Subject: Layer palletizer for overhead carton lines

Hello,

We integrate end-of-line equipment and need an automatic high-level layer palletizer for cartons, complete with its infeed deck, pallet dispenser and exit conveyor. The first goes to a food distributor whose cartons already arrive overhead. We expect to place about 20 a year at similar sites.

Cartons come singly, in line, on a conveyor whose belt is 3,800 mm above the floor. They run from 200 x 200 x 100 to 600 x 400 x 350 mm and weigh up to 25 kg, and some must be turned to suit the pattern. The main one is 400 x 300 x 250 mm, eight to a layer and eight layers high. We need 30 of those a minute, two shifts a day, five days a week. Other sizes may run slower.

Pallets are 800 x 1,200 mm to EN 13698-1. A layer weighs up to 325 kg and a loaded pallet up to 1,500 kg. Trucks bring piles of eight empties, up to 200 kg, and collect full pallets, all from one long side. The other side is a walkway. One full pallet must be able to wait while the next is built.

The strip is 16 m long and 2.7 m wide with the cabinet shut, under 5.0 m of clear height. The slab may be drilled but not cut, and the empty machine may weigh 8 t. There is 400 V three-phase, 20 kW, and air at 6 bar. The hall is dry, 5 to 40 °C, and full of cardboard dust.

Guards must meet ISO 13857. No load may fall when power, air or a drive fails, and fitters must be able to work safely under the raised lift.

We understand you have a general fabrication and machine shop with a paint line, and the usual suppliers of castings, mouldings, bearings, drives, pneumatics and controls.

Regards

## Design

**What the strip and the rate ask for**

Thirty cartons a minute is one every 2 s, a layer of eight every 16 s and a pallet of 64 every 128 s. Two shifts make 450 pallets a day, about 110,000 lifts a year, so the hoist has to be sized for fatigue. The three load cases are 1,500 kg on the lift, 325 kg on whatever holds the layer, and 200 kg of empties.

The 2.7 m width settles the layout. If the cartons came in at a right angle and a pusher swept rows off sideways, the infeed would leave the strip. I keep everything in one line: deck, tower, exit. The dispenser stands under the deck, where the floor is free.

**From single file to rows**

Two narrow belts meter the cartons and draw gaps. Turning comes next. A fixed bumper would turn cartons too, but it knocks them and suits one size at a time. I use two 300 mm belts side by side at different speeds. Their centres are 320 mm apart, so a quarter turn takes 1.57 x 320 = 503 mm of difference, or half a second at 1 m/s. A 600 x 400 carton has a 721 mm diagonal and turns between sides 820 mm apart. The 20 mm between the belts has no room for a bearing, so each drum overhangs from two bearings on its outer side.

To spread cartons into lanes, a carriage between two wide belts moves 550 mm each way. The narrowest cartons, six across 1,200 mm, need ±500 mm. The entry mouth is fixed, and two guides swing between it and the carriage, so the next carton can enter while the lane changes. The drive's 22 Nm on a 38.2 mm pulley radius gives 576 N; a 25 kg carton at a friction of 0.5 drags 123 N.

A blade lifted by two 32 mm cylinders rises 76 mm over the belt and gathers each row. The row then runs onto a fixed table, and a pusher sweeps it on. Pushing at the servo's rated 66 Nm is 1,728 N, acting 386 mm below the blade's hinge: 667 Nm. The blade's own gearmotor gives 88 Nm, so it only swings the blade. While pushing, the arms' heels bear on two welded stops.

**The floor that leaves**

The layer must be let down onto the stack. Two floor halves opening sideways would each be 725 mm wide, to take a layer before it is squared, and would move out 600 mm. That is 2.65 m in all, which leaves no room in the strip for their rails and guards. One plate that withdraws 1,450 mm under the table costs no width.

The plate is 3 mm stainless on eight 40 x 20 x 2 ribs. Four ribs carry a 325 kg layer and sag about 6 mm, with 13 mm between the floor and the pallet at its highest. The front edge slopes down at 18 degrees, so the cartons' drop is small. At a friction of 0.3 the layer drags 325 x 9.81 x 0.3 = 956 N, against 1,728 N from the floor's servo. Side plates on a right- and left-hand ball screw square the layer with 1,206 N between them, and an end plate on a 50 mm cylinder with about 1,000 N. That last margin is thin.

**Lifting 1.5 t**

A scissor lift with 3.2 m of travel would need a pit, and the slab can't be cut. A hoist with a counterweight would save motor power, but balancing the carriage and half the load takes 1.1 t out of a mass allowance that I only know by estimate. I use a plain chain hoist with four 16B chains.

With a carriage of about 360 kg the weight is 1,860 x 9.81 = 18.2 kN. At the sprockets' 85 mm that is 1,555 Nm, against 1,750 Nm rated, and at 0.35 m/s it takes 6.4 kW of 7.5. Each chain carries 4.6 kN of its 60. The 60 mm drive journal sees 1,555,000 / 42,400 = 37 MPa in torsion. Outside its bearing the chain to the second shaft pulls 9.1 kN at 83 mm and the torque arm 5.2 kN at 136 mm, which add up to 1,460 Nm. The 172 kg motor hangs at 248 mm and brings 418 Nm at right angles to that, so the bending stress is 1,520,000 / 21,200 = 72 MPa. The collar has a 6 mm fillet, but the keyway under the lift sprocket ends 35 mm from the bearing's middle, and its notch isn't in that sum. Whether S355 lasts at the yearly count isn't shown until the fatigue there is worked out. The shafts are pipes with turned S355 ends, butt-welded through.

The motor sits on one shaft, and a link chain turns the other. The spring brake holds 150 x 37 = 5,550 Nm, 3.6 times the load. A 5,000 Nm safety catch sits on the second shaft, so both shafts are held if the link chain parts. For work below, two 40 mm pins go under the carriage. Each takes 9.1 kN at 70 mm, which is 101 MPa.

**Pallets**

Pallets travel across their runners, which are at least 100 mm wide. I set the 89 mm rollers at 95.25 mm, so every runner always has a roller under it, and the pitch is 7.5 links of the 08B chain. A full pallet at 5% rolling resistance needs 33 Nm; each zone has 115 Nm. Two zones after the lift let one pallet wait.

The dispenser's fork lifts the pile from the second pallet up. Two 80 mm cylinders give 5.1 kN at 85% of their force, against 4.7 kN for the pile and a fork of about 280 kg.

**Making and building it**

Twenty machines a year won't pay for tooling. The steelwork is S235: tube and channel sawn to length, and plate laser-cut and folded, then welded and powder-coated. Most holes and slots are cut with the outline; small holes in thick plate are drilled. The deck's side beams are folded 4.76 mm channels, 530 mm high, in four bolted lengths a side. Table and floor are stainless 304, because cartons would rub paint away. Bearings, rails, belts, chains, gearmotors, cylinders and controls are bought, with sealed rotary bearings for the dust.

Cables leave the cabinet through sealed slots, rise behind a cover and follow a tray in the deck. Energy chains serve the lift and the pusher. Check fittings in the fork's cylinders hold the pile when air is lost.

The tower frame is anchored first. The carriage, shafts and chains go in from above, then the floor, stop and table, then the deck on its legs. The head, with pusher and squaring plates, is lowered on as one. Conveyors, dispenser, cabinet and guards follow. The conveyor belts are laced, so they are changed in place.

**Against the brief**

The model below still lacks the transfer plates, the wheeled platform, the guards' floor strips, the sealed ball bushes and the longer light curtains named in this list. It can't be released without them.

- Length 14.2 m, width 2.34 m from the cabinet's switch handle to the lift drive, height 4.50 m: met with the wheeled platform away.
- Infeed at 3,800 mm, and no pit: met.
- Mass 8 t: 6.4 t estimated without the wheeled platform, to be weighed.
- Carton range: met in width and height. A 350 mm carton passes under the blade's gearmotor, the lowest thing over it, with 60 mm to spare. All guides are reset by hand in slots for a new width, which costs time at changeover. That is work 3.8 m up with nowhere safe to stand, and the 1.9 m deck leaves only 0.4 m of the strip on each side, too little for a fixed platform. The guides must be set from a wheeled one with guard rails, with the main switch locked off; whether it may stand in the truck lane and the walkway meanwhile has to be settled with the buyer. The 200 mm carton is missed: with up to 166 mm between supports, more than half its length, it tips into the gap, and one with a 300 mm side along the flow may tip too. Transfer plates between the belts must leave less than 100 mm free, and whether both then run smoothly is to be tested. Their shape has to be worked out first: at the end of the take-up two belts come within 10 mm of each other, and a plate above them must carry 25 kg and still let the drums out.
- 30 a minute: to be tested. Per layer the pusher travels about 5 m at 1.2 m/s, with four starts and stops and four blade swings, about 10 s of the 16. A pallet change takes about 20 s, while one layer waits on the floor and the next gathers.
- Layer 325 kg: carried. Squaring at that weight is to be tested, because the end plate has only about 5% in hand. If it stalls, it needs a 63 mm cylinder.
- Loaded pallet 1,500 kg: met on torque, with 12% in hand before friction and a peak of 3,000 Nm for the odd full lift; in normal work a full pallet is only lowered. The shafts' fatigue at the keyways is still open.
- Piles of eight: there is room for nine, but lifting 200 kg is to be tested. The fork has only 9% in hand on an estimated mass, and low air pressure will stop it. Should the test fail, its cylinders must grow to 100 mm.
- Truck access from one side, and one pallet waiting: met.
- 20 kW: to be tested. The motors add up to 24.8 kW but do not all work at once. Which of them coincide has to be worked out first, and the controller must hold the others back.
- Dust and 5 to 40 °C: rotary bearings, cable slots and cabinet door are sealed, but the ball bushes are listed without seals and must become LMK25LUU; the cabinet's temperature in a 40 °C hall is to be worked out from the drives' losses and the fan's 105 m3/h, then tested.
- No falling load, and safe work under the lift: to be tested. Brake, catch, check fittings and pins provide for it, but the catch must be proved by a drop test.
- ISO 13857: reaching through the mesh is met, with 19 mm openings 140 mm from the fork. Reaching under the fence and the sheets is met only on a flat slab: a long slot over 20 mm high asks for 850 mm, and the lift's moving parts lie within 400 mm of the sheets beside the tower and of the space under the exit conveyor. So mesh, panels and sheets end 20 mm above the floor, where 120 mm is enough, and a folded sheet closes the space under the exit conveyor, with notches for the cables. That leaves nothing for an uneven slab, so the lower edges need strips that are set to the floor on site. Reaching over the fence is met: at 1.8 m it would have to stand up to 800 mm from the moving parts, so fence and sheets are 2.52 m high, which asks for 100 mm at most. Reaching over the two light curtains is missed: they end at 1,775 mm, and an arm gets past them to the lift and the fork. Reaching under them is missed too: the loading one ends 125 mm above the floor, within 700 mm of the fork, and the exit one 25 mm above the rollers, 526 mm from the lift's. Longer ones, which leave no more than 20 mm open below, have to be chosen with their maker, as they also answer more slowly.
- The exit's light curtain stands 526 mm from the lift's rollers. At a hand speed of 2 m/s that allows 0.26 s to stop, which must be measured.

design.py (build123d, millimetres) builds the pieces and their assembly, and ends with product, the parts list, where each made piece names the folder of its shop programs. Part 1 of 7:

FILE: design.py
"""High-level layer palletizer for cartons, with its infeed deck, pallet dispenser and exit conveyor.

x runs along the flow, y across it and z up; the origin lies on the floor in the middle of the tower.
Flat pieces lie in their own xy plane, bars and tubes along their own z, both centred.
"""
import math
from contextlib import contextmanager

from build123d import *


# ======================================================================================== sizes
# ---- stock and holes
THIN, SHEET, WEB, LIGHT, PLATE, THICK, HEAVY, BASE = 1.9, 3.04, 4.76, 6.35, 9.53, 12.7, 15.88, 19.05
BEND_RADIUS = {THIN: 2, SHEET: 4, WEB: 8, LIGHT: 8}
WELD_GAP = 0.2  # between the walls of a folded box
CLEAR = {5: 5.5, 6: 6.6, 8: 9, 10: 11, 12: 13.5, 14: 15.5, 16: 17.5}  # ISO 273
PITCH = {5: 0.8, 6: 1, 8: 1.25, 10: 1.5, 12: 1.75, 14: 2, 16: 2}
HEXAGON = {5: (8, 3.5, 4.7), 6: (10, 4, 5.2), 8: (13, 5.3, 6.8), 10: (16, 6.4, 8.4), 12: (18, 7.5, 10.8), 14: (21, 8.8, 12.8), 16: (24, 10, 14.8)}  # flats, head, nut
SOCKET = {5: (8.5, 4), 6: (10, 5), 8: (13, 6), 10: (16, 8), 12: (18, 10)}  # head, key
ANCHOR_HOLE = 18.5  # for M16 floor anchors
SENSOR_THREAD, BUTTON_THREAD = 18, 22  # M18 x 1 barrels, 22 mm panel devices
SET_SCREWS = {20: (6, 5), 30: (6, 5), 40: (8, 6), 60: (10, 10)}  # thread and length, by shaft
KEYS = {20: (6, 6, 32, 3.5), 30: (8, 7, 40, 4), 60: (18, 11, 50, 7)}  # DIN 6885 by shaft: width, height, length, keyway's depth
LONG_KEY, CATCH_KEY, LINK_KEY = 160, 100, 63  # in the lift gearmotor, the safety catch and the link sprockets
JOURNAL_PLAY = 0.02
NEAR, FAR = SIDES = (-1, 1)

# ---- heights and widths that all parts share
BELT_Z, ROLLER_TOP = 3800, 350
DECK_BOTTOM, DECK_TOP, HEAD_TOP = 3390, 3920, 4500
INSIDE = 945  # from the middle to the inner face of the side beams
OUTSIDE = INSIDE + WEB
FLANGE, FLANGE_BOLT_Y = 100, 895
BEARER_TOP = 3552  # the belt conveyors stand at this height

# ---- legs
LEG_TUBE, LEG_FOOT, LEG_ANCHORS = (100, 100, 4), 200, 150
LEG_CAP, LEG_BOLTS = (700, 100), (-300, -200, 200, 300)
LEG_TOP = DECK_BOTTOM - HEAVY
GUSSET, GUSSET_TOE, GUSSET_ARC = (300, 330), 15, 520
DECK_LEGS_X, INFEED_LEGS_X, INFEED_LEG_Y = (-4430, -7900), -10340, 275

# ---- deck
DECK_START, SPLICES_X = -8260, (-6700, -4300, -2960)
SPLICE, SPLICE_BOLTS = (200, 470), (100, (-180, 0, 180))
SPLICE_Z = (DECK_BOTTOM + DECK_TOP) / 2
TURNER_WINDOW, LANE_WINDOW = (-7530, 3710, 1220, 290), (-4805, 3710, 480, 250)  # x, z, length, height
FORMING_WINDOW, HATCH, HATCH_SCREWS = (-2480, 3710, 480, 250), (520, 300), (400, 276)  # the forming belt's motor comes out here
CROSS_CHANNEL, CROSS_END, CROSS_BOLTS = (80, 50, 8), (150, 80), 110
CROSS_Z, CROSS_LENGTH = BEARER_TOP - CROSS_CHANNEL[0] / 2, 2 * (INSIDE - HEAVY)
END_PLATE_Z, END_PLATE_FLANGE, END_PLATE_NOTCH, END_PLATE_BOLTS = (3405, 3905), 95, 1280, (-8195, (3470, 3840))
TRAY, TRAY_Y, TRAYS_X = (2000, 126, 45), 862, (-7000, -5000, -3000)
INFEED_START, INFEED_BEAM_Y, INFEED_BEAM_HEIGHT = -10650, 330, 150
INFEED_END, INFEED_END_BOLTS = (190, 140), (150, 80)
INFEED_BEARER = (80, 12, 820)

# ---- belt conveyors: length, belt width, feet from the middle, bed planks, take-up
INFEED, TURNER, WIDE = (1194, 600, 400, 2, 15), (1394, 300, 400, 2, 20), (2260, 1380, 620, 4, 30)
METERING_X, GAPPING_X, TURNER_X, LANE_X, FORMING_X = -10050, -8850, -7550, -5717, -3393
DRUM_TUBE, LAGGING, DRUM_INSET, BELT_THICK = (90, 5), 5, 55, 3  # the lagging is ground true on the drum's journals
DRUM_HUB, HUB_FLANGE, HUB_SPIGOT = 40, 15, 78  # the spigot lies loose in the tube, and the flange is set flush with it for welding
HUB_PLAY, PRESSED_BORE, HUB_PRESS = 0.2, 38, 0.04  # a welded hub's play; the bore of the turner's pressed hub, and its interference
DRUM_R = DRUM_TUBE[0] / 2 + LAGGING
DRUM_Z = BELT_Z - BELT_THICK - DRUM_R
BELT_MARGIN, GUIDE_STRIP, STRIP_PLAY = 40, (10, 6), 1.5  # a strip under each edge of a belt runs beside the drums and the bed, and keeps it on track
SIDE_TOP, SIDE_FOOT, SIDE_BOLT = 88, 60, 42  # over the drums' axis; flange; its bolts
JOURNAL_SLOT, TAKE_UP_SCREW, TAKE_UP_LUG = 40, 75, 32  # the lug stands so far from its bearing
PHOTOCELL_AT = (250, 70)  # from the side plate's end, over the drums' axis
BED_LIP, BED_CLEAR, BED_NOTCH = 60, 60, 10
TURNER_GAP, TURNER_SPAN, TURNER_SPACER, TURNER_SPACERS_X = 20, 180, (80, 80, 5), 250
TURNER_SIDE_Y, TURNER_BAR = 410, 40  # a 600 x 400 carton turns between the sides
GUIDE_GAPS = (220, 630)  # all guides can be set for cartons from 200 to 600 wide
GUIDE, GUIDE_Y, GUIDE_Z, GUIDE_BOLT = (70, 40), 160, 3845, 22  # face and flange; they are set for cartons 300 wide, and centre them for the turner
FUNNEL, FUNNEL_Y, GUIDE_SLIDE = 7, 155, 40  # the first pair closes at this angle, to this half width
BRACKET, BRACKETS_X, BRACKET_SCREWS, BRACKET_BOLTS = (60, 65, 75), 180, (30, 62), (27, 55)  # width, drop, reach

# ---- shafts
BAR = 35
SHAFT_PIPE, PIPE_SEATS = (42.4, 5), (35.32, 80)  # a 1 25/64 inch drill; a stub lies loose in its pipe, and V-blocks hold the journals in line while it is welded
CROSS_PIPE, STUB_SHOWS = (60.3, 5), 30  # of the floor's and the pusher's shafts, which the belts bend as they turn
STUB_COLLAR, STUB_BEVEL, STUB_SPIGOT = (60, 20), 4, (50, 30)  # that pipe is butt-welded right through to a bevelled collar, whose spigot backs the root
LIFT_PIPE, LIFT_COLLAR, LIFT_BEVEL, LIFT_SPIGOT, LIFT_FILLET = (101.6, 10), 30, 8, (81, 30), 6  # the lift's shafts are built in the same way
SHOULDER, TURNER_SHOULDER = 1.6, -10  # a drum's shoulder stands so far past the side plate's outer face
TURNER_PROUD = 3  # and the turner's bar so far past its drum, for the weld

# ---- bought units
BEARINGS = {40: dict(long=175, wide=100, bolts=144, bolt=14, hole=16, flange=15, hub=36, rim=51.8, ring=(2, 51.2)),  # UCFL208
            30: dict(long=148, wide=80, bolts=117, bolt=14, hole=16, flange=14, hub=31, rim=39.7, ring=(2.1, 40.2)),  # UCFL206
            20: dict(long=113, wide=60, bolts=90, bolt=10, hole=12, flange=12, hub=25.5, rim=29.6, ring=(2.3, 33.3))}  # UCFL204
PILLOW = dict(height=69.8, long=241, wide=70, bolts=184, hole=20, foot=25, body=45, top=138, rim=75.6, ring=(-25.4, 39.7))  # UCP212
BELT_DRIVE = dict(bore=30, gap=45, wide=120, nose=55, half=70, motor=125, end=380, arm=130, pin=10, servo=False)
SERVO_DRIVE = dict(BELT_DRIVE, motor=110, end=330, servo=True)
BLADE_DRIVE = dict(SERVO_DRIVE, nose=50, half=60, motor=90, end=300, arm=85)
SMALL_DRIVE = dict(bore=20, gap=50, wide=90, nose=42, half=50, motor=80, end=250, arm=100, pin=10, servo=True)
LIFT_DRIVE = dict(bore=60, gap=18, wide=230, nose=130, half=150, motor=240, end=950, arm=300, pin=16, servo=False, pad=HEAVY, key=LONG_KEY)
CATCH = dict(bore=60, gap=18, wide=110, nose=100, arm=300, pin=16, pad=HEAVY, key=CATCH_KEY, switch=(30, 40, 40))
DRIVE_COLLAR, TORQUE_ARM, STUD_PAD = 16, 12, 80
FLANGE_DRIVE = dict(flange=105, thick=14, bolts=80, pilot=60, shaft=30, out=68, gear=100, motor=110, end=270)
CYLINDERS = {32: dict(stroke=80, side=47, body=94, cap=26, bolts=32.5, bolt=6, collar=(30, 18), rod=12, out=26, thread=(10, 1.25, 22), nut=(17, 5)),  # ISO 15552
             40: dict(stroke=100, side=54, body=105, cap=33, bolts=38, bolt=6, collar=(35, 21), rod=16, out=30, thread=(12, 1.25, 24), nut=(19, 6)),
             50: dict(stroke=300, side=65, body=106, cap=30, bolts=46.5, bolt=8, collar=(40, 27), rod=20, out=37, thread=(16, 1.5, 32), nut=(24, 8)),
             80: dict(stroke=250, side=94, body=128, cap=43, bolts=72, bolt=10, collar=(45, 34), rod=25, out=46, thread=(20, 1.5, 40), nut=(30, 10))}
ROD_SEAT = {bore: size["out"] + size["nut"][1] for bore, size in CYLINDERS.items()}  # from the front face to the end of the rod's jam nut
BUSH = dict(bore=25, barrel=40, long=112, flange=(50, 8), bolts=36)  # LMK25L
RAIL = dict(wide=23, high=22, pitch=120, sink=9, top=40, block=(84, 48), bolts=35)  # size 25; of its holes, 60 apart, only every second is used and drawn
BLOCK_SPAN = 240
BLOCK_REACH = BLOCK_SPAN / 2 + RAIL["block"][0] / 2
TRACK_ROLLER, ROLLER_SHOULDER, STUD_THREAD = (62, 29), 15, (16, 15)
TRACK, TRACK_PLAY = (76, 40, 6), 4  # the channel that the track rollers run in, and the room at their ends
TRACK_REACH = ROLLER_SHOULDER + TRACK_ROLLER[1] + TRACK_PLAY + TRACK[2]  # from a roller's seat to the channel's back
SIDE_ROLLER, SIDE_SHOULDER, SIDE_PLAY, ROLLER_LUG = (35, 18), 4, 0.1, (40, 14)  # it runs on the channel's back; its eccentric stud sets the play
SIDE_ROLLER_AT = TRACK_REACH - TRACK[2] - SIDE_PLAY - SIDE_ROLLER[0] / 2  # from the face that its lug is welded to
PULLEY = dict(teeth=24, pitch=10, tip=75, flange=86, wide=50, hub=(55, 20))  # AT10
TOOTHED_BELT = (40, 4.5)
BELT_BACK = PULLEY["tip"] / 2 + TOOTHED_BELT[1]
IDLER_SHOULDER, BOSS, BOSS_DOUBLER = 4, (40, 60), (200, 90)
CLAMP, CLAMP_SCREWS, CLAMP_PAD, CLAMP_GAP, CLAMP_TAKE_UP = (180, 80, 12), (120, 60), 20, 24, 12
BUFFER, LUG, LUG_HOLE = (40, 30), (50, 45), 22
SENSOR_POST, FINAL_POST, MUTING_POST, REFLECTOR_SCREWS = (40, 112, 92), (40, 132, 112), (40, 236, 200), 50  # width, height and the sensor's place
ENERGY_CHAIN, END_LINK, END_LINK_BOX, END_LINK_SCREWS = 22, (60, 50, 4), 26, 38
LIFT_CHAIN = dict(pitch=25.4, roller=15.88, wide=36, plate=21, tooth=16.2, teeth=21)  # ISO 606 16B-1
ROLLER_CHAIN = dict(pitch=12.7, roller=8.5, wide=17, plate=11.8, tooth=7.2, teeth=17)  # ISO 606 08B-1
LIFT_HUB, ROLLER_HUB, CHAIN_PLAY, LINK_HUB_BEHIND = (110, 50), (56, 32), 0.5, 14  # a link sprocket's hub stands out on both sides
LIFT_WHEEL_R = LIFT_CHAIN["pitch"] / 2 / math.sin(math.pi / LIFT_CHAIN["teeth"])

# ---- lane diverter
DIVERTER_X, DIVERTER_TRAVEL = (LANE_X + FORMING_X) / 2, 550
DIVERTER_TUBE, DIVERTER_Z = (80, 60, 6), 3445
DIVERTER_RAIL = 2 * (DIVERTER_TRAVEL + BLOCK_REACH)
DIVERTER_DECK = DIVERTER_Z + DIVERTER_TUBE[1] / 2 + RAIL["top"]
DIVERTER_PULLEY_Y, DIVERTER_PULLEY_Z = 750, DIVERTER_DECK - CLAMP_PAD - BELT_BACK
DIVERTER_BELT_X = DIVERTER_TUBE[0] / 2 + BOSS[1] + IDLER_SHOULDER + PULLEY["wide"] / 2
DIVERTER_MOTOR_X, DIVERTER_POST, DIVERTER_POST_Y = DIVERTER_BELT_X + 50, (60, 60, 4), 850
LANE_GUIDE, LANE_GUIDE_Z, LANE_GUIDE_X, LEAD_IN = (30, 60, 2), 3870, (-10, 500), 45
MOUTH, MOUTH_FLARE, MOUTH_Y, MOUTH_END = 425, 15, 215, 45  # a fixed mouth takes the cartons in; its length, angle, half width, and its end before the hinge
GUIDE_STEP, PIN_OFFSET, PIN_RIM = 10, 25, 15  # each guide's face lies a step behind the last one's; the pins stand behind the swing guides
LANE_GUIDE_Y, SWING_PIN_Y = MOUTH_Y + 2 * GUIDE_STEP, MOUTH_Y + GUIDE_STEP + LANE_GUIDE[0] + PIN_OFFSET
SWING_PINS_X, SWING_TAIL, SWING_SLOT, SWING_PIN = (-6280, DIVERTER_X - 150), 115, (-3, 97), (10, 10)  # a swing guide turns on the first pin, and the carriage's pin runs in its slot
SWING_Z = DRUM_Z + SIDE_TOP + HEAVY + THICK  # the face that it lies on
ENTRY_ARM, ARM_SEAT_Y = 50, 660
ENTRY_ARM_X = SWING_PINS_X[0] + PIN_RIM - ENTRY_ARM / 2
GUIDE_ARM, GUIDE_BOLTS, GUIDE_BOLT_Z, BLADE_HALF = 50, 60, 3760, 385

# ---- row stop
STOP_X, STOP_BASE, STOP_BAR, STOP_BLADE = -2250, (130, 70), (50, 20, 1320), (1380, 3796)
STOP_CYLINDER_Y, STOP_ROD_Y, STOP_ROD = 450, 600, 210
STOP_BAR_Z = BEARER_TOP - LIGHT + ROD_SEAT[32]

# ---- tower
SHAFT_X = 61.5 * LIFT_CHAIN["pitch"] / 2  # the lift's shafts lie over the columns
COLUMN = (160, 160, 8)
TOWER_X, COLUMN_Y, COLUMN_INSIDE = SHAFT_X + COLUMN[0] / 2, INSIDE - COLUMN[1] / 2, INSIDE - COLUMN[1]
IDLER_Z = 135
SHAFT_Z = IDLER_Z + 133.5 * LIFT_CHAIN["pitch"]
PILLOW_PAD, PILLOW_Y = (80, 40, 250), 835
COLUMN_TOP = SHAFT_Z - PILLOW["height"] - PILLOW_PAD[1] - BASE
COLUMN_MIDDLE = (BASE + COLUMN_TOP) / 2
BASE_PLATE, BASE_ANCHORS, FLOOR_TIE = 300, 240, (100, 15)
SIDE_TIE, SIDE_TIES_Z = (60, 100, 5), (300, 1220, 2300, 3340)
END_TIE, END_TIE_Z = (80, 160, 5), 2860
TIE_VALVES_Y, RESISTOR_Y, UNIT_SCREWS = -330, 250, 200
SEAM_Z, TOP_PLATE_BOLTS, PANEL_SCREWS_Z, PANEL_BOTTOM = 2616, (90, (2680, 2900, 3120, 3330)), (200, 750, 1300, 1900, 2500), 20
PANEL_HOLE = 7  # ISO 273 coarse
COVER, COVER_X, COVERS_Z, COVER_SCREWS = (400, 1200), -400, (1990, 3240), (360, (-560, 0, 560))
COVER_OPENINGS = ((1990, 300, 1080), (3000, 300, 560))  # z, width, height
DROP_SLOT, HEAD_SLOT = (-935, 893, 120, 50), (-25, 905, 310, 26)  # cable ways in the near flanges: x, y, length, width
SLOT_CORNER, GROMMET_LIP = 10, 3
TIE_BAR, TIE_BARS_Y, TIE_BARS_Z = (8, 40), (-873, -915), (1380, 2300, 3200)  # the rising cables are tied to them
GUIDES_X, GUIDE_SPAN = 560, (60, 3665)

# ---- lift
LIFT_RANGE, LIFT_TOP = (-25, 3245), 3235  # from buffer to buffer; it works between 0 and its top
CHAIN_Y, LINK_CHAIN_Y = 757, 918
CHEEK_Y = COLUMN_INSIDE - TRACK_REACH  # outer face of the carriage
CHEEK_X, CHEEK_Z, CHEEK_TAIL, CHEEK_EAR = 727, (130, 260), 925, (100, 415)
CHEEK_DIP, CHEEK_WINDOW = (35, 30), (292, 60)  # the dip clears the second shaft, the window lets the driver through
LIFT_ROLLERS_Z, LIFT_SIDE_ROLLER_Z = (170, 375), 232  # only the channels at -x hold the carriage along x, so that their spacing does not matter
ANCHOR, ANCHOR_Z, ANCHOR_BOLTS, ANCHOR_GRIP = (12, 55, 47, 90), 205, (35, 50), 25  # behind and before the chain, width, height
CHAIN_RUNS_X = [s * SHAFT_X + LIFT_WHEEL_R for s in SIDES]
LANDING_BUFFER, LANDING_Y, LANDING_PAD, BUFFER_FOOT_X = (75, 50), 450, 80, 440
TOP_BUFFER, STRIKE_PLATE = (400, 733), (50, 40)
TOP_STOP_Z, TOP_STOP_Y = CHEEK_Z[1] + THICK + LIFT_RANGE[1] + BUFFER[1], COLUMN_INSIDE - HEAVY - THICK  # the underside of the upper stop's arm, and the inner face of its post
SWITCH_X, FINAL_X, SWITCH_Y, SWITCH_GAP = 615, (665, 498), 800, 4  # two switches see the cheek where the lift must creep, and two final ones just before the buffers
STACK_CELL_X, STACK_CELL_Y, PALLET_CELL = -200, 790, (765, 461)
LIFT_WHEEL_Y, LIFT_SHOULDER_Y = CHAIN_Y - LIFT_CHAIN["tooth"] / 2, 705  # the shafts' collars lie between the carriage's cheeks
TENSIONER = (90, 10, 20)  # its box's length, its flange and its shoe
PIN, PIN_X, PIN_Z, PIN_TIP_Y, PIN_TRAVEL = (40, 245, 3), 650, 1900, 790, 78  # for work in the shaft, two pins are pushed under the carriage: diameter, length and nose
PIN_COLLAR, PIN_PLATE, PIN_PLATE_Y, PIN_GROMMET, KNOB = (63, 18), (35, 42, 90), 793, 46, 50  # the plates' rim, top and depth at the column
PIN_PLATES_Y = (PIN_PLATE_Y + HEAVY / 2, PIN_PLATE_Y + 1.5 * HEAVY + PIN_TRAVEL + PIN_COLLAR[1])
LIFT_LOOP, LIFT_LINKS_Z, LIFT_EAR = (47.5, 200), (320, 1920), (60, 360)  # the energy chain's moving strand and its width; its moving and its fixed end; its ear on the cheek
LIFT_TROUGH = (-70, 290, 40, 200, 2300)  # from and to in x, depth, bottom, top

# ---- pallet conveyors
PALLET, PALLET_BOARD = (800, 1200, 144), 22
ROLLER_D, ROLLER_AXLE = 89, 20
ROLLER_PITCH, DRIVE_CENTRES = 7.5 * ROLLER_CHAIN["pitch"], 11.5 * ROLLER_CHAIN["pitch"]  # the rollers lie closer than an EN 13698-1 pallet's runners are wide
ROLLER_Z = ROLLER_TOP - ROLLER_D / 2
FRAME_Y, FRAME_Z, FRAME_FLANGE, FRAME_SCREW_Y, FRAME_GAP = 675, (255, 365), 35, 700, 6
ROLLER_END_Y, CHAIN_ROWS_Y = 615, (630, 656)
LIFT_ROLLERS, FEED_ROLLERS, LAST_ROLLERS = 15, 25, 14
CROSS_TUBE, TRESTLE_LEG, TRESTLE_LEG_Y, TRESTLE_FOOT = (60, 100, 5), (60, 60, 4), 640, (130, 95)
CROSS_TUBE_Z = FRAME_Z[0] - CROSS_TUBE[1] / 2
LANDING_Z = FRAME_Z[0] - CROSS_TUBE[1] - THICK + LIFT_RANGE[0] - LANDING_BUFFER[1]  # the top of the buffers' posts
MOTOR_TO_TUBE, MOTOR_PLATE_Y, MOTOR_Z = 130, 585, ROLLER_Z - math.sqrt(DRIVE_CENTRES ** 2 - (ROLLER_PITCH / 2) ** 2)
DRIVE_BOX, DRIVE_GUARD_TOP, DRIVE_GUARD_SCREWS = (92, -62, 84), 122, (140, 110)  # half length, bottom and top of the box round a drive chain, from the motor's axis
CHAIN_WINDOW = (100, 30, 17)  # the drive chain passes the frame's lower flange here: length, width, and from the first roller
FEED_LEGS_X, EXIT_LEG_X = (-1620, -950), 3150
GUARD_Y, GUARD_LIP_Z, SCALLOP = 607, 14, ROLLER_D + 5  # the chain guard's lip reaches down between the rollers, and guides the pallet
GUIDE_RAMP, FEED_GUIDE_START, GUIDE_INSETS = 12, -22, (68, 20)  # the near guides draw the pallet in to the same width
PALLET_STOP = (155, 50)
MUTING_X, MUTING_Y = (1000, 1400), 697  # two beams cross just inside the exit's light curtain

# ---- table and sliding floor
RIB = (40, 20, 2)
TABLE_X, TABLE_TOP, TABLE_Y, TABLE_EDGE, TABLE_BOLTS = (-2240, -735), 3798, 880, (16, 50), (-600, -200, 200, 600)
TABLE_MIDDLE, TABLE_RIBS = sum(TABLE_X) / 2, [207 * (k - 3.5) for k in range(8)]
TABLE_RIB_Z = TABLE_TOP - SHEET - RIB[1] / 2
TABLE_SKIN, PLUG_WELDS = 1.52, (8, 170, 11)  # a skin under the ribs makes the table a closed panel; the plug welds' size, pitch and number on a rib
FLOOR, FLOOR_TOP, FLOOR_TRAVEL = (1440, 1510), 3765, 1450
FLOOR_RIBS, FLOOR_CARRIER, FLOOR_ROLLERS_X, FLOOR_SIDE_ROLLERS_X = [190 * k - 700 for k in range(8)], (20, 80), 600, 520
FLOOR_NOSE, NOSE_SLOPE, NOSE_SLIT = 60, 18, 5  # between the carriers the sheet's front edge slopes down, and lets the cartons down onto the stack
FLOOR_RAIL_X, FLOOR_RAIL_Z = (-2200, 735), 3705.5
FLOOR_RAIL_Y = FLOOR[1] / 2 + TRACK_REACH
FLOOR_ROLLER_Z = FLOOR_RAIL_Z - TRACK[0] / 2 + TRACK[2] + TRACK_ROLLER[0] / 2
FLOOR_CARRIER_Z = FLOOR_TOP - SHEET - FLOOR_CARRIER[1] / 2
STANDOFF, STANDOFFS_X, STANDOFF_Z = (60, 30, 3), (-2100, -1650, -1150, -650, -250, 200, 630), 3687
STANDOFF_DOUBLER = (160, 110)
FLOOR_BELT_Y = INSIDE - BOSS[1] - IDLER_SHOULDER - PULLEY["wide"] / 2
FLOOR_PULLEY_Z, FLOOR_SHAFT_X, FLOOR_BELT, FLOOR_CLAMP_X = FLOOR_TOP - CLAMP_PAD - BELT_BACK, 785, 1750, 630

# ---- head
HEAD_X, HEAD_Y = (-2350, TOWER_X), 950
HEAD_BEAM, HEAD_END, HEAD_POST = (80, 160, 6), (80, 120, 6), (80, 60, 5)
HEAD_MIDDLE, HEAD_BEAM_Z, HEAD_INSIDE = sum(HEAD_X) / 2, HEAD_TOP - HEAD_BEAM[1] / 2, HEAD_Y - HEAD_BEAM[0]
POSTS_X = (HEAD_X[0] + HEAD_POST[0] / 2, -410, HEAD_X[1] - HEAD_POST[0] / 2)
POST_Z = (DECK_TOP + THICK, HEAD_TOP - HEAD_BEAM[1])
HEAD_FOOT, HEAD_FOOT_BOLTS, HEAD_FOOT_WAYS = (190, 100), (75, 125), (1, 1, -1)
GUARD_BOTTOM, GUARD_SCREW_Z, GUARD_SCREW_OFF = 3925, 3980, 20
GUARD_SCREWS_X = (POSTS_X[0], -1360, POSTS_X[1] - GUARD_SCREW_OFF, POSTS_X[1] + GUARD_SCREW_OFF, POSTS_X[2])
GUARD_SLOT, GUARD_SLOT_PITCH, GUARD_SLOT_ROWS, GUARD_STRIP = (130, 20), (150, 34), 11, 150
SHELF, SHELF_LIP = 280, 45

# ---- layer pusher
PUSHER_RAIL, PUSHER_RAIL_X, PUSHER_X = 2740, -870, -1420
PUSHER_RANGE = [PUSHER_RAIL_X + s * (PUSHER_RAIL / 2 - BLOCK_REACH) - PUSHER_X for s in SIDES]
PUSHER_SIDE_Y = HEAD_INSIDE - RAIL["top"]  # outer face of the carriage
PUSHER_BELT_Y, PUSHER_SHAFT_X, PUSHER_BELT, PUSHER_LUG_Y = 765, 680, 2880, 690
PUSHER_IDLER_Y = PUSHER_BELT_Y - PULLEY["wide"] / 2 - IDLER_SHOULDER
PUSHER_TUBE, PUSHER_TUBE_X = (80, 60, 4), 20
PUSHER_TUBE_Z = HEAD_BEAM_Z - BELT_BACK - CLAMP_PAD - PUSHER_TUBE[1] / 2
BLADE_X, BLADE_Z, BLADE_SWING = -750, 4270, 88  # its hinge lies so far behind the carriage's middle that it comes down behind a row that the belt has let go
BLADE_ARM, BLADE_ARM_Y, BLADE_HEEL, BLADE_FACE = (60, 40, 3), 330, 100, (800, 3808, 3960)
TAIL_Y, TAIL_HEAD, HEEL_STOP = 362, (90, 45), (40, 30, 50)  # the inner faces of the tails that carry the hinge; their half length and drop at the bearing
LEDGE_X, LEDGE_TOP, LEDGE_Y = (HEAD_X[0], POSTS_X[1] + HEAD_POST[0] / 2), 4100, HEAD_POST[1] + RIB[0] / 2 - HEAD_Y  # it carries the trough of the blade's energy chain
PUSHER_LOOP_Y, PUSHER_TROUGH, TROUGH_X, TROUGH_BOLT, FIXED_LINK_X = -PUSHER_SIDE_Y - THICK - END_LINK_BOX / 2, (60, 30), (-2340, -740), 25, -830
PUSHER_BEAM_END, FLOAT_PIN = 778, 130  # the far side plate slides on a pin in the beam's end, so that the rails need not be parallel
TONGUE, TONGUE_Z, TONGUE_LENGTH = (40, 40, 3), 3845, 1320  # these bars pass through the slots of the side plates

# ---- squaring plates
SQUARING_Y, SQUARING_TRAVEL, SQUARING_FACE, SQUARING_SLOTS = 725, 300, (-680, 690, 3779, 4000), (-280, 380, 50)
SQUARING_ARM, SQUARING_BEAM, SQUARING_BEAM_Z, SQUARING_RAIL = (60, 60, 3), (80, 60, 6), 4050, 1600
SQUARING_X, SQUARING_CARRIAGE_Y, HANGER_X = POSTS_X[2], 600, 735
SQUARING_DECK = SQUARING_BEAM_Z + SQUARING_BEAM[1] / 2 + RAIL["top"]
SPINDLE_Z, SPINDLE, SPINDLE_LEAD = 4200, 25, 25
SPINDLE_PAD_Y = HEAD_Y - HEAD_POST[1] - HEAVY
BALL_NUT, BALL_NUT_SCREWS = dict(barrel=40, long=70, flange=(74, 12)), (24, 58)
END_ROD_Y, END_ROD, END_AXIS_Z, YOKE, END_SPACER = 260, 440, 3960, (60, 20), (60, 20, 60)
END_MOUNT_X = SQUARING_X - SQUARING_BEAM[0] / 2
END_YOKE_X = END_MOUNT_X - ROD_SEAT[50]  # the yoke's back

# ---- pallet dispenser
PILE_X, PILE_PALLETS, STACK_X = -2255, 9, 3068
MAST, MAST_Y, MAST_TOP, MAST_TRACK = (120, 120, 6), 800, 2100, (380, 1450)
FORK_X, FORK_RANGE = 506, (-150, 100)  # inner face of the fork's cheeks
MAST_X = FORK_X - TRACK_REACH - MAST[0] / 2
FINGER_Z, FINGER_Y, FINGER, FINGER_GAP, FINGER_NOSE = 565, 300, 220, 16, 5  # the fingers enter the middle of the second pallet's openings
FORK_CHEEK, FORK_ROLLERS_Z = (-400, 850, 520, 760, 1250), (600, 1180)  # tip, back, bottom, top at the tip, top
FORK_SIDE_ROLLERS_Z, FORK_WINDOW = (680, 1100), (480, 890, 260)
FORK_TUBE, FORK_TUBE_Y, FORK_TUBES_Z = (80, 80, 5), 665, (600, 1106)
FORK_CYLINDER_X, FORK_BRACKET_Z = 200, 820
COUPLER, COUPLER_BORE = (45, 70), 35  # it lets a rod float under the fork, so that only the rollers guide it
COUPLER_Z = FORK_BRACKET_Z + ROD_SEAT[80] - FORK_RANGE[0]
FORK_PLATE_Z = COUPLER_Z + COUPLER[1] + CYLINDERS[80]["nut"][1]
PILE_GUIDE, PILE_FLARE, PILE_FLANGE, PILE_TAB = (280, 94, 660, 1850), 30, 30, (240, 120)  # face, depth, bottom, top; the flares lead a pile in from the front and from above
PILE_STOP, PILE_STOP_X, PILE_STOP_Z = (60, 20), 350, (520, 1850)  # they stop the pile's blocks in front of the chain guard
VALVE_BOX, VALVE_BOX_Z, VALVE_BOX_BOLTS = (440, 500, 150), 1740, 360
VALVES_AT, AIR_UNIT_AT = (-40, -130), (-40, 110)

# ---- cabinet
CABINET, CABINET_X, CABINET_Z, DOOR_DEPTH, DOOR_GAP = (1010, 1100, 220), 15, 760, 22, 2
CABINET_BACK = -COLUMN_INSIDE - SIDE_TIE[0]
CABINET_BOLTS, BACK_PLATE, BACK_SPACER = (900, SIDE_TIES_Z[1] - SIDE_TIES_Z[0]), (960, 1040), 15
CABLE_SLOT, CABLE_SLOT_CORNER, CABLE_SLOT_DEPTH, HINGES_Z = (920, 64), 12, 60, 380
DOOR_SWING, LOCK_TURN, KEEPER, LOCK_CAM, CAM_RAMP = 120, 90, (40, 30, 160), (36, 14, 4), (6, 1.5)
FAN_AT, FAN, FAN_CUT, FAN_SCREWS = (-130, -80), 170, 125, 104  # on the door, from its middle
VENT_AT, VENT_SLOTS, OUTLET_FILTER, FILTER_SCREWS = (380, 165), (14, 12, 70, 6), (200, 90, 12), 184  # the slots' pitch, number, length and width
DOOR_SEAL = (4, 8, 3)  # its leg's thickness and depth in the cabinet, and its free height over the edge
SCREEN_AT, STOP_BUTTON_AT, ISOLATOR_AT, LOCK_AT, BUTTONS_AT = (130, 330), (130, 150), (-330, 330), (-455, 0), ((230, 150), (300, 150))
DEVICES = {  # width, height, depth and places on the back plate
    "Inverter": ((70, 150, 150), [(-430 + 95 * k, 320) for k in range(8)]),
    "Servo drive": ((70, 190, 150), [(-382.5 + 95 * k, 70) for k in range(7)]),
    "Lift inverter": ((140, 260, 185), [(385, 250)]),
    "Controller": ((150, 100, 80), [(330, -170)]),
    "Safety controller": ((70, 100, 110), [(-410, -170)]),
    "Brake relay": ((45, 100, 100), [(-150, -170)]),
    "Router": ((45, 100, 100), [(200, -170)]),
    "Power supply": ((70, 125, 120), [(-270, -170)]),
    "Contactor": ((55, 110, 115), [(10, -190), (90, -190)]),
    "Breaker block": ((320, 85, 75), [(-240, -370)]),
    "Mains filter": ((90, 150, 80), [(40, -380)]),
    "Terminal block": ((260, 55, 50), [(270, -400)])}
DEVICE_TAB = 16
RING_LUG, DOOR_EARTH_AT, CABINET_EARTH_AT, FRAME_EARTH_X = (13, 1.2, 8, 24), (40, 240), (330, 175), 350  # ring, thickness, barrel and length

# ---- guards
POST, FENCE_POST, POST_TOP, POST_FOOT = (100, 100, 3), (60, 60, 3), 2540, (180, 140)
POST_SCREWS_Z, POST_Y = (425, 1725, 2425), INSIDE + SHEET + THIN + POST[0] / 2  # the posts stand against the sheets that join them to the tower
FENCE_X, FENCE_Y, FENCE_PANEL, FENCE_Z, FENCE_FRAME = -3370, POST_Y - (POST[0] - FENCE_POST[0]) / 2, 1125, (20, 2520), (20, 30)
MESH, MESH_WIRE, MESH_INSET = (22, 200), 3, 4  # ISO 13857: openings under 20 wide, over 120 from the fork
POSTS = ((FENCE_X, -POST_Y), (-1165, -POST_Y), (1040, -POST_Y), (1040, POST_Y))
FENCE_MID_Y = POSTS[0][1] + POST[0] / 2 + FENCE_PANEL + FENCE_POST[0] / 2
FENCE_POSTS = ((FENCE_X, FENCE_MID_Y), *((FENCE_X + k * (FENCE_PANEL + FENCE_POST[0]), FENCE_Y) for k in range(3)))
LIGHT_CURTAIN, CURTAIN_TOP, EXIT_CURTAIN, LOADING_CURTAIN = (35, 25), 1775, 1400, 1650  # one reaches down to the conveyor, the other to 125 over the floor
GUARD_SHEET_Z, GUARD_SHEET_LAP, INFILL_END = (20, 2520), 750, -1200  # sheets close the gaps between the tower and the posts
WING_X, WING_Y, CURTAIN_X = (1130, 1200, 1275), 745, 1240  # the exit's wings draw in to the conveyor, and hold its curtain 500 from the lift
WING_SLOT, WING_SLOT_PITCH, WING_SLOTS = (20, 100), (25, 105), (5, 16)
SKIRT_X, SKIRT_Z, SKIRT_FLANGE, SKIRT_EAR = 1262, 20, 30, (682, 743, 358)  # it closes the space under the exit conveyor; its ears' inner and outer edge and top
SKIRT_NOTCHES = ((150, 16, 38), (-527.5, 26, 36), (-565, 10, 44))  # for the cables: y, width, top
SHIELD_X, SHIELD_Y, SHIELD_Z = (735, 945), (850, 700), (375, 1820)  # it wraps the lift's chain and the cheek's tail on the exit side
STATION, STATION_SCREWS, STATION_Z = (70, 70, 55), 90, 1250  # the boxes of the emergency stops on the posts
DECK_STOPS_X, DECK_STOPS_Z = (-3400, -7000), 3620

# ---- the load
CARTON, STACK_LAYERS = (400, 300, 250), 8
CARTONS_X, ROW_X, LAYER_X = (-10450, -9970, -9420, -8600, -7480, -5020), -2460, -1300
CARTON_RUN, LANE_RUN, PALLET_RUN, PILE_LIFT = 350, 1200, 700, 35


# ======================================================================================== sketches and features
ON_FLOOR, UNDER = (Align.CENTER, Align.CENTER, Align.MIN), (Align.CENTER, Align.CENTER, Align.MAX)
UP, DOWN, AHEAD, BACK = Vector(0, 0, 1), Vector(0, 0, -1), Vector(1, 0, 0), Vector(-1, 0, 0)


def across(side):
    return Vector(0, side, 0)


def grid(width, height, at=(0, 0)):
    """The corners of a rectangle; a size of 0 gives two points."""
    return sorted({(at[0] + i * width / 2, at[1] + j * height / 2) for i in SIDES for j in SIDES})


def box_section(width, height, wall):
    with BuildSketch() as section:
        RectangleRounded(width, height, 2 * wall)
        RectangleRounded(width - 2 * wall, height - 2 * wall, wall, mode=Mode.SUBTRACT)
    return section.sketch


def pipe_section(d, wall):
    with BuildSketch() as section:
        Circle(d / 2)
        Circle(d / 2 - wall, mode=Mode.SUBTRACT)
    return section.sketch


def channel_section(width, height, wall):
    """Its back lies on the x axis, and it opens toward +y."""
    with BuildSketch() as section:
        Rectangle(width, height, align=(Align.CENTER, Align.MIN))
        with Locations((0, wall)):
            Rectangle(width - 2 * wall, height, align=(Align.CENTER, Align.MIN), mode=Mode.SUBTRACT)
    return section.sketch


def folded_section(line, t, plane=Plane.YZ):
    """Bent sheet of thickness t. One face runs through the points given, with the metal on its left."""
    points = [Vector(p) for p in line]
    left = [Vector(a.Y - b.Y, b.X - a.X).normalized() for a, b in zip(points, points[1:])]
    other = [points[0] + left[0] * t, *(p + (a + b) * t / (1 + a.dot(b)) for p, a, b in zip(points[1:], left, left[1:])), points[-1] + left[-1] * t]
    with BuildSketch(plane) as section:
        with BuildLine():
            Polyline(*points, *other[::-1], close=True)
        make_face()
        for *corners, a, b in zip(points[1:], other[1:], left, left[1:]):
            for corner, radius in zip(corners if a.cross(b).Z > 0 else corners[::-1], (BEND_RADIUS[t] + t, BEND_RADIUS[t])):
                fillet(section.vertices().sort_by_distance(corner)[0], radius)
    return section.sketch


def outline(*corners):
    with BuildSketch() as sketch:
        with BuildLine():
            Polyline(*corners, close=True)
        make_face()
    return sketch.sketch


def through(points, d):
    """Holes along z through the piece in hand."""
    with Locations(*points):
        Hole(d / 2)


def drill(points, way, d, depth):
    """Holes from each point along a direction."""
    with Locations(*[Location(Plane(Vector(p), z_dir=way)) for p in points]):
        Cylinder(d / 2, depth, align=ON_FLOOR, mode=Mode.SUBTRACT)


def drill_blind(point, way, d, depth):
    """A hole that ends in the drill's point."""
    drill([point], way, d, depth)
    with Locations(Plane(Vector(point) + Vector(way) * depth, z_dir=way)):
        Cone(d / 2, 0, d / 2 / math.tan(math.radians(59)), align=ON_FLOOR, mode=Mode.SUBTRACT)


def tap_blind(point, way, d, depth):
    """A blind thread, with the tap drill's hole and point under it."""
    core, bottom = round(d - PITCH[d], 1), depth + 4 * PITCH[d]
    drill([point], way, d, depth)
    drill_blind(point, way, core, bottom)


def cut_web(sketch, y, t):
    """Cuts a sketch in x and z through a wall that runs from y to y + t."""
    extrude(Plane.XZ.offset(-y) * sketch, amount=t, dir=(0, 1, 0), mode=Mode.SUBTRACT)


def cutouts(windows=(), slots=(), **holes):
    """A sketch of windows (x, y, width, height, radius), slots (x, y, between centres, width) and lists of holes (points, d)."""
    with BuildSketch() as sketch:
        for x, y, width, height, radius in windows:
            with Locations((x, y)):
                RectangleRounded(width, height, radius)
        for x, y, length, width in slots:
            with Locations((x, y)):
                SlotCenterToCenter(length, width)
        for points, d in holes.values():
            if points:
                with Locations(*points):
                    Circle(d / 2)
    return sketch.sketch


def box_tube(section, length):
    with BuildPart() as tube:
        extrude(box_section(*section), amount=length / 2, both=True)
    return tube.part


def pipe(section, length, seats=None):
    """Seats are the diameter and the depth to which both ends are drilled out."""
    with BuildPart() as tube:
        extrude(pipe_section(*section), amount=length / 2, both=True)
        for s in SIDES if seats else ():
            drill_blind((0, 0, s * length / 2), DOWN * s, *seats)
    return tube.part


def track(length):
    with BuildPart() as channel:
        extrude(channel_section(*TRACK), amount=length / 2, both=True)
    return channel.part


def anchored_foot(size, anchors, t, hole=ANCHOR_HOLE):
    with BuildPart() as foot:
        with BuildSketch():
            RectangleRounded(size, size, 10)
        extrude(amount=t / 2, both=True)
        through(grid(anchors, anchors), hole)
    return foot.part


def pan(width, height, depth, t, closed=False):
    """A sheet folded up on all four sides; its bottom lies on z = 0. The walls of a closed one meet, and are welded at the corners."""
    bend = BEND_RADIUS[t] + t
    with BuildPart() as tray:
        extrude(folded_section([(-height / 2, depth), (-height / 2, 0), (height / 2, 0), (height / 2, depth)], t), amount=width / 2 - bend - 1, both=True)
        extrude(folded_section([(-width / 2, depth), (-width / 2, 0), (width / 2, 0), (width / 2, depth)], t, Plane.XZ), amount=height / 2 - bend - 1, both=True)
        if closed:
            with BuildSketch(Plane.XY.offset(bend + t)):
                with Locations(*grid(0, height - t)):
                    Rectangle(width - 2 * (t + WELD_GAP), t)
                with Locations(*grid(width - t, 0)):
                    Rectangle(t, height - 2 * (t + WELD_GAP))
            extrude(amount=depth - bend - t)
    return tray.part


def cut_keyways(journal, keys):
    """Keyways (place, length) that face +y, in a shaft along z."""
    width, _, _, depth = KEYS[journal]
    for z, overall in keys:
        with BuildSketch(Plane.XZ.offset(-journal / 2)) as keyway:
            with Locations((0, z)):
                SlotOverall(overall, width, rotation=90)
        extrude(keyway.sketch, amount=depth, mode=Mode.SUBTRACT)


def stub_shaft(bar, journal, seat, length, keys=(), steps=()):
    """A shaft end: its seat runs back from the shoulder at z = 0, and may end in steps (diameter, length from that end); its journal runs forward."""
    r, tail, z = (journal - JOURNAL_PLAY) / 2, [], -seat
    for d, reach in (*steps, (bar, seat)):
        lead_in = [(d / 2 - 1, z), (d / 2, z + 1)] if d < bar or not steps else [(d / 2, z)]
        z = reach - seat
        tail += [*lead_in, (d / 2, z)]
    with BuildPart() as shaft:
        with BuildSketch(Plane.XZ):
            with BuildLine():
                Polyline((0, -seat), *tail, (r, 0), (r, length - 1), (r - 1, length), (0, length), close=True)
            make_face()
        revolve(axis=Axis.Z)
        cut_keyways(journal, keys)
    return shaft.part


def collar_stub(length, keys):
    """The end of a cross shaft: its journal runs forward from the shoulder at z = 0; behind that lie a step, the collar and the spigot."""
    r, collar, spigot = (30 - JOURNAL_PLAY) / 2, STUB_COLLAR[0] / 2, STUB_SPIGOT[0] / 2
    front, end = STUB_COLLAR[1] - STUB_SHOWS, -STUB_SHOWS - STUB_SPIGOT[1]
    with BuildPart() as shaft:
        with BuildSketch(Plane.XZ):
            with BuildLine():
                Polyline((0, end), (spigot - 1, end), (spigot, end + 1), (spigot, -STUB_SHOWS), (collar - STUB_BEVEL, -STUB_SHOWS), (collar, STUB_BEVEL - STUB_SHOWS), (collar, front),
                         (BAR / 2, front), (BAR / 2, -1), (BAR / 2 - 1, 0), (r, 0), (r, length - 1), (r - 1, length), (0, length), close=True)
            make_face()
        revolve(axis=Axis.Z)
        cut_keyways(30, keys)
    return shaft.part


def keyways(journal, *places):
    return [(z, KEYS[journal][2]) for z in places]


def guide_rod(length, d=BUSH["bore"], nose=1):
    with BuildPart() as rod:
        Cylinder(d / 2, length, align=ON_FLOOR)
        for end, size in ((0, 1), (-1, nose)):
            chamfer(rod.edges().filter_by(GeomType.CIRCLE).sort_by(Axis.Z)[end], size)
        tap_blind((0, 0, 0), UP, 10, 20)
    return rod.part


def rail_holes(length):
    count = int((length - 40) // RAIL["pitch"]) + 1
    return [RAIL["pitch"] * (k - (count - 1) / 2) for k in range(count)]


def block_screws(at=(0, 0), turned=False):
    """The screws of two rail blocks that run along x, or along y."""
    return [p for centre in (grid(0, BLOCK_SPAN, at) if turned else grid(BLOCK_SPAN, 0, at)) for p in grid(RAIL["bolts"], RAIL["bolts"], centre)]


def cylinder_seat(bore, places):
    """Holes for the collar and the four screws of air cylinders."""
    size = CYLINDERS[bore]
    through(places, size["collar"][0] + 0.5)
    through([p for at in places for p in grid(size["bolts"], size["bolts"], at)], CLEAR[size["bolt"]])


def bush_seat(places):
    """Holes for the barrel and the four screws of flanged bushes."""
    through(places, BUSH["barrel"] + 0.5)
    through([p for at in places for p in grid(BUSH["bolts"], BUSH["bolts"], at)], 5)


def flange_drive_seat():
    through([(0, 0)], FLANGE_DRIVE["pilot"] + 0.5)
    through(grid(FLANGE_DRIVE["bolts"], FLANGE_DRIVE["bolts"]), CLEAR[8])


# ======================================================================================== places that pieces share
def side_y(kind):
    """Inner face of a belt conveyor's side plate."""
    return TURNER_SIDE_Y if kind == TURNER else kind[1] / 2 + BELT_MARGIN


def drum_x(kind):
    return kind[0] / 2 - DRUM_INSET


def drum_centres(kind):
    """With a new belt, whose tail drum stands at the inner end of its take-up."""
    return 2 * drum_x(kind) - kind[4]


def drum_length(kind):
    return kind[1] - 2 * (GUIDE_STRIP[0] + STRIP_PLAY)


def plank_width(kind):
    return (drum_centres(kind) - 2 * BED_CLEAR) / kind[3]


def drive_end(drive):
    return drive["gap"] + drive["wide"] + DRIVE_COLLAR


def drive_key(drive):
    return drive["gap"] + drive["wide"] / 2


def roller_places(count):
    return [ROLLER_PITCH * (k - (count - 1) / 2) for k in range(count)]


def guard_screws(count):
    return [k * (count - 2) * ROLLER_PITCH / 4 for k in range(-2, 3)]


def frame_length(count):
    """The last frame is not cut back, as the pallet stop is welded to its end."""
    return count * ROLLER_PITCH - (0 if count == LAST_ROLLERS else FRAME_GAP)


CROSS_X = {x: [x + s * kind[2] for s in SIDES] for x, kind in ((TURNER_X, TURNER), (LANE_X, WIDE), (FORMING_X, WIDE))}
CROSS_HOLES_Y = (side_y(TURNER) + SIDE_BOLT, side_y(TURNER) + TURNER_SPAN + SIDE_BOLT, side_y(WIDE) + SIDE_BOLT)
TRAY_BOLTS_X = [x for pair in CROSS_X.values() for x in pair]
CROSS_BOLTS_AT = [p for x, z in [*((x, CROSS_Z) for x in (*TRAY_BOLTS_X, STOP_X)), (DIVERTER_X, DIVERTER_Z)] for p in grid(CROSS_BOLTS, 0, (x, z))]
TABLE_BOLTS_AT = [(TABLE_MIDDLE + x, TABLE_RIB_Z) for x in TABLE_BOLTS]
TOP_PLATE_BOLTS_AT = [p for s in SIDES for z in TOP_PLATE_BOLTS[1] for p in grid(TOP_PLATE_BOLTS[0], 0, (s * SHAFT_X, z))]
HEAD_BOLTS_X = [x + way * off for x, way in zip(POSTS_X, HEAD_FOOT_WAYS) for off in HEAD_FOOT_BOLTS]
LEG_BOLTS_X = [x + off for x in DECK_LEGS_X for off in LEG_BOLTS]
BEAM_ENDS_X = (DECK_START, *SPLICES_X, -TOWER_X)
FLOOR_PULLEY_Y = FLOOR_BELT_Y - PULLEY["wide"] / 2 - PULLEY["hub"][1]  # where the pulleys' hubs begin
PUSHER_PULLEY_Y = PUSHER_BELT_Y - PULLEY["wide"] / 2 - PULLEY["hub"][1]
PULLEY_KEY, PULLEY_STUB = 35, 129
PUSHER_SHOULDER_Y = PUSHER_LUG_Y - drive_end(SERVO_DRIVE)


def splice_bolts(x, half=None):
    return [(x + s * SPLICE_BOLTS[0] / 2, SPLICE_Z + z) for s in SIDES if half in (None, s) for z in SPLICE_BOLTS[1]]


def cover_screws(z):
    return [p for off in COVER_SCREWS[1] for p in grid(COVER_SCREWS[0], 0, (COVER_X, z + off))]


def device_screws(name, at=(0, 0)):
    return grid(0, DEVICES[name][0][1] + DEVICE_TAB, at)


# ======================================================================================== legs and deck
def make_leg():
    return box_tube(LEG_TUBE, LEG_TOP - THICK)


def make_leg_foot():
    return anchored_foot(LEG_FOOT, LEG_ANCHORS, THICK)


def make_leg_cap():
    with BuildPart() as cap:
        Box(*LEG_CAP, HEAVY)
        through([(x, 0) for x in LEG_BOLTS], 12)
        through([(0, 0)], 7)  # vents the leg
    return cap.part


def make_leg_gusset():
    reach, drop = GUSSET
    with BuildPart() as gusset:
        with BuildSketch():
            with BuildLine():
                Polyline((GUSSET_TOE, -drop), (0, -drop), (0, 0), (reach, 0), (reach, -GUSSET_TOE))
                RadiusArc((GUSSET_TOE, -drop), (reach, -GUSSET_TOE), GUSSET_ARC)
            make_face()
        extrude(amount=LIGHT / 2, both=True)
    return gusset.part


def make_deck_portal_beam():
    return box_tube(LEG_TUBE, 2 * FLANGE_BOLT_Y - LEG_TUBE[1])


def make_infeed_portal_beam():
    return box_tube(LEG_TUBE, 2 * INFEED_LEG_Y - LEG_TUBE[1])

def deck_beam(number, side, window=None):
    """One length of a side beam: a channel whose web's inner face lies on y = 0, with its flanges toward the middle."""
    start, end = BEAM_ENDS_X[number:number + 2]
    middle, half = (start + end) / 2, (DECK_TOP - DECK_BOTTOM) / 2
    bolts = [*CROSS_BOLTS_AT, *TABLE_BOLTS_AT, *(p for x in SPLICES_X for p in splice_bolts(x)), *((END_PLATE_BOLTS[0], z) for z in END_PLATE_BOLTS[1])]
    windows = [(window[0] - middle, window[1] - SPLICE_Z, *window[2:], 20)] if window else []
    with BuildPart() as beam:
        extrude(folded_section([(WEB - FLANGE, -half), (WEB, -half), (WEB, half), (WEB - FLANGE, half)], WEB), amount=(end - start) / 2, both=True)
        cut_web(cutouts(windows, bolts=([(x - middle, z - SPLICE_Z) for x, z in bolts if start < x < end], CLEAR[12])), 0, WEB)
        for places, way in ((LEG_BOLTS_X, UP), (HEAD_BOLTS_X, DOWN)):
            if points := [(x - middle, FLANGE_BOLT_Y - INSIDE, -way.Z * half) for x in places if start < x < end]:
                drill(points, way, CLEAR[12], WEB)
        if window is FORMING_WINDOW:
            cut_web(cutouts(hatch=(grid(*HATCH_SCREWS, windows[0][:2]), 6)), 0, WEB)
        if side == FAR and (stations := [p for x in DECK_STOPS_X if start < x < end for p in grid(0, STATION_SCREWS, (x - middle, DECK_STOPS_Z - SPLICE_Z))]):
            cut_web(cutouts(stations=(stations, CLEAR[6])), 0, WEB)
        if side == NEAR:
            if start < DROP_SLOT[0] < end:
                extrude(Pos(-middle, -INSIDE, -half) * cutouts([(*DROP_SLOT, SLOT_CORNER)]), amount=WEB, mode=Mode.SUBTRACT)
            mirror(about=Plane.XZ, mode=Mode.REPLACE)
    return beam.part


def make_near_turner_beam():
    return deck_beam(0, NEAR, TURNER_WINDOW)


def make_far_turner_beam():
    return deck_beam(0, FAR)


def make_near_lane_beam():
    return deck_beam(1, NEAR, LANE_WINDOW)


def make_far_lane_beam():
    return deck_beam(1, FAR)


def make_near_forming_beam():
    return deck_beam(2, NEAR)


def make_far_forming_beam():
    return deck_beam(2, FAR)


def make_near_table_beam():
    return deck_beam(3, NEAR, FORMING_WINDOW)


def make_far_table_beam():
    return deck_beam(3, FAR)


def make_motor_hatch():
    with BuildPart() as hatch:
        with BuildSketch():
            RectangleRounded(*HATCH, 8)
        extrude(amount=THIN / 2, both=True)
        through(grid(*HATCH_SCREWS), PANEL_HOLE)
    return hatch.part


def make_splice_plate():
    with BuildPart() as plate:
        Box(*SPLICE, THICK)
        through([(x, z - SPLICE_Z) for x, z in splice_bolts(0)], 12)
    return plate.part


def make_cross_member():
    with BuildPart() as channel:
        extrude(channel_section(*CROSS_CHANNEL), amount=CROSS_LENGTH / 2, both=True)
        drill([(CROSS_CHANNEL[0] / 2, CROSS_CHANNEL[1] / 2, s * y) for s in SIDES for y in (*CROSS_HOLES_Y, TRAY_Y)], BACK, 8, CROSS_CHANNEL[2])
    return channel.part


def make_cross_end_plate():
    with BuildPart() as plate:
        Box(*CROSS_END, HEAVY)
        through(grid(CROSS_BOLTS, 0), 12)
    return plate.part


def make_deck_end_plate():
    """Its outer face lies on x = 0; the notch lets the infeed through."""
    low, high = END_PLATE_Z
    middle = (low + high) / 2
    with BuildPart() as plate:
        extrude(folded_section([(END_PLATE_FLANGE, INSIDE), (0, INSIDE), (0, -INSIDE), (END_PLATE_FLANGE, -INSIDE)], WEB, Plane.XY), amount=(high - low) / 2, both=True)
        with BuildSketch(Plane.YZ):
            with Locations((0, BEARER_TOP - 4 - middle)):
                RectangleRounded(END_PLATE_NOTCH, high - low, 10, align=(Align.CENTER, Align.MIN))
        extrude(amount=WEB, mode=Mode.SUBTRACT)
        drill([(0, y, z - middle) for s in SIDES for y, z in grid(*INFEED_END_BOLTS, (s * INFEED_LEG_Y, DECK_BOTTOM + INFEED_BEAM_HEIGHT / 2))], AHEAD, CLEAR[12], WEB)
        drill([(END_PLATE_BOLTS[0] - DECK_START, -INSIDE, z - middle) for z in END_PLATE_BOLTS[1]], across(FAR), CLEAR[12], 2 * INSIDE)
    return plate.part


def make_cable_tray():
    length, width, height = TRAY
    with BuildPart() as tray:
        extrude(folded_section([(-width / 2, height), (-width / 2, 0), (width / 2, 0), (width / 2, height)], THIN), amount=length / 2 - 1, both=True)
        through(sorted({(x - middle, 0) for middle in TRAYS_X for x in TRAY_BOLTS_X if abs(x - middle) < length / 2}), CLEAR[8])
    return tray.part


def make_infeed_beam():
    """A channel whose web's outer face lies on y = 0. Both flanges have the holes, so that it serves either side."""
    length, half = DECK_START - THICK - INFEED_START, INFEED_BEAM_HEIGHT / 2
    with BuildPart() as beam:
        extrude(folded_section([(-FLANGE, -half), (0, -half), (0, half), (-FLANGE, half)], WEB), amount=length / 2, both=True)
        through([(INFEED_LEGS_X + x - INFEED_START - length / 2, INFEED_LEG_Y - INFEED_BEAM_Y) for x in LEG_BOLTS[1:]], CLEAR[12])
    return beam.part


def make_infeed_end_plate():
    with BuildPart() as plate:
        Box(*INFEED_END, THICK)
        through(grid(*INFEED_END_BOLTS), 12)
    return plate.part


def make_infeed_bearer():
    with BuildPart() as bar:
        Box(*INFEED_BEARER)
        drill([(0, INFEED_BEARER[1] / 2, s * (side_y(INFEED) + SIDE_BOLT)) for s in SIDES], across(NEAR), 8, INFEED_BEARER[1])
    return bar.part


# ======================================================================================== belt conveyors
def conveyor_side(kind, shaft=30, motor=True, photocell=True):
    """Its inner face lies on y = 0 and the drums' axes on z = 0. It is alike at both ends, so that it serves both sides."""
    length, take_up, foot = kind[0], kind[4], BEARER_TOP - DRUM_Z
    with BuildPart() as side:
        extrude(folded_section([(0, SIDE_TOP), (0, foot), (SIDE_FOOT, foot)], WEB), amount=length / 2, both=True)
        cut_web(cutouts(slots=[*((s * length / 2, 0, 2 * (DRUM_INSET + take_up), JOURNAL_SLOT + shaft - 30) for s in SIDES),
                               *((x, z, take_up + 6, CLEAR[14]) for x, z in grid(drum_centres(kind), BEARINGS[shaft]["bolts"]))],
                        torque=(grid(2 * drum_x(kind), 0, (0, -BELT_DRIVE["arm"])) if motor else [], CLEAR[10]),
                        photocell=(grid(length - 2 * PHOTOCELL_AT[0], 0, (0, PHOTOCELL_AT[1])) if photocell else [], SENSOR_THREAD),
                        brackets=([p for s in SIDES for p in grid(BRACKET_SCREWS[0], 0, (s * BRACKETS_X, BRACKET_SCREWS[1]))] if kind == INFEED else [], 6)), 0, WEB)
        drill([(s * kind[2], SIDE_BOLT, foot) for s in SIDES], UP, CLEAR[8], WEB)
    return side.part


def make_infeed_side():
    return conveyor_side(INFEED)


def make_turner_side():
    return conveyor_side(TURNER, TURNER_BAR, motor=False)


def make_turner_outer_side():
    return conveyor_side(TURNER, photocell=False)


def make_wide_side():
    return conveyor_side(WIDE)


def bed_plank(kind, start, end):
    """Its top lies on z = 0, between the belt's strips; under these its lips run on to the sides, from start to end."""
    half = plank_width(kind) / 2 - 1
    with BuildPart() as plank:
        extrude(folded_section([(half, -BED_LIP), (half, 0), (-half, 0), (-half, -BED_LIP)], SHEET, Plane.XZ), amount=drum_length(kind) / 2, both=True)
        with Locations(*[(x, (start + end) / 2, -BED_NOTCH) for x, _ in grid(2 * half - SHEET, 0)]):
            Box(SHEET, end - start, BED_LIP - BED_NOTCH, align=UNDER)
    return plank.part


def make_infeed_bed():
    return bed_plank(INFEED, -side_y(INFEED), side_y(INFEED))


def make_turner_bed():
    return bed_plank(TURNER, -drum_length(TURNER) / 2, side_y(TURNER) - (TURNER_GAP + TURNER[1]) / 2)


def make_wide_bed():
    return bed_plank(WIDE, -side_y(WIDE), side_y(WIDE))


def make_turner_spacer():
    return box_tube(TURNER_SPACER, TURNER_SPAN - WEB)


def make_lug():
    """Carries a take-up screw or a buffer; it is welded on along y = 0."""
    with BuildPart() as lug:
        Box(*LUG, THICK, align=(Align.CENTER, Align.MIN, Align.CENTER))
        through([(0, LUG_HOLE)], 10)
    return lug.part


def make_sensor_lug():
    with BuildPart() as lug:
        Box(*LUG, LIGHT, align=(Align.CENTER, Align.MIN, Align.CENTER))
        through([(0, LUG_HOLE)], SENSOR_THREAD)
    return lug.part
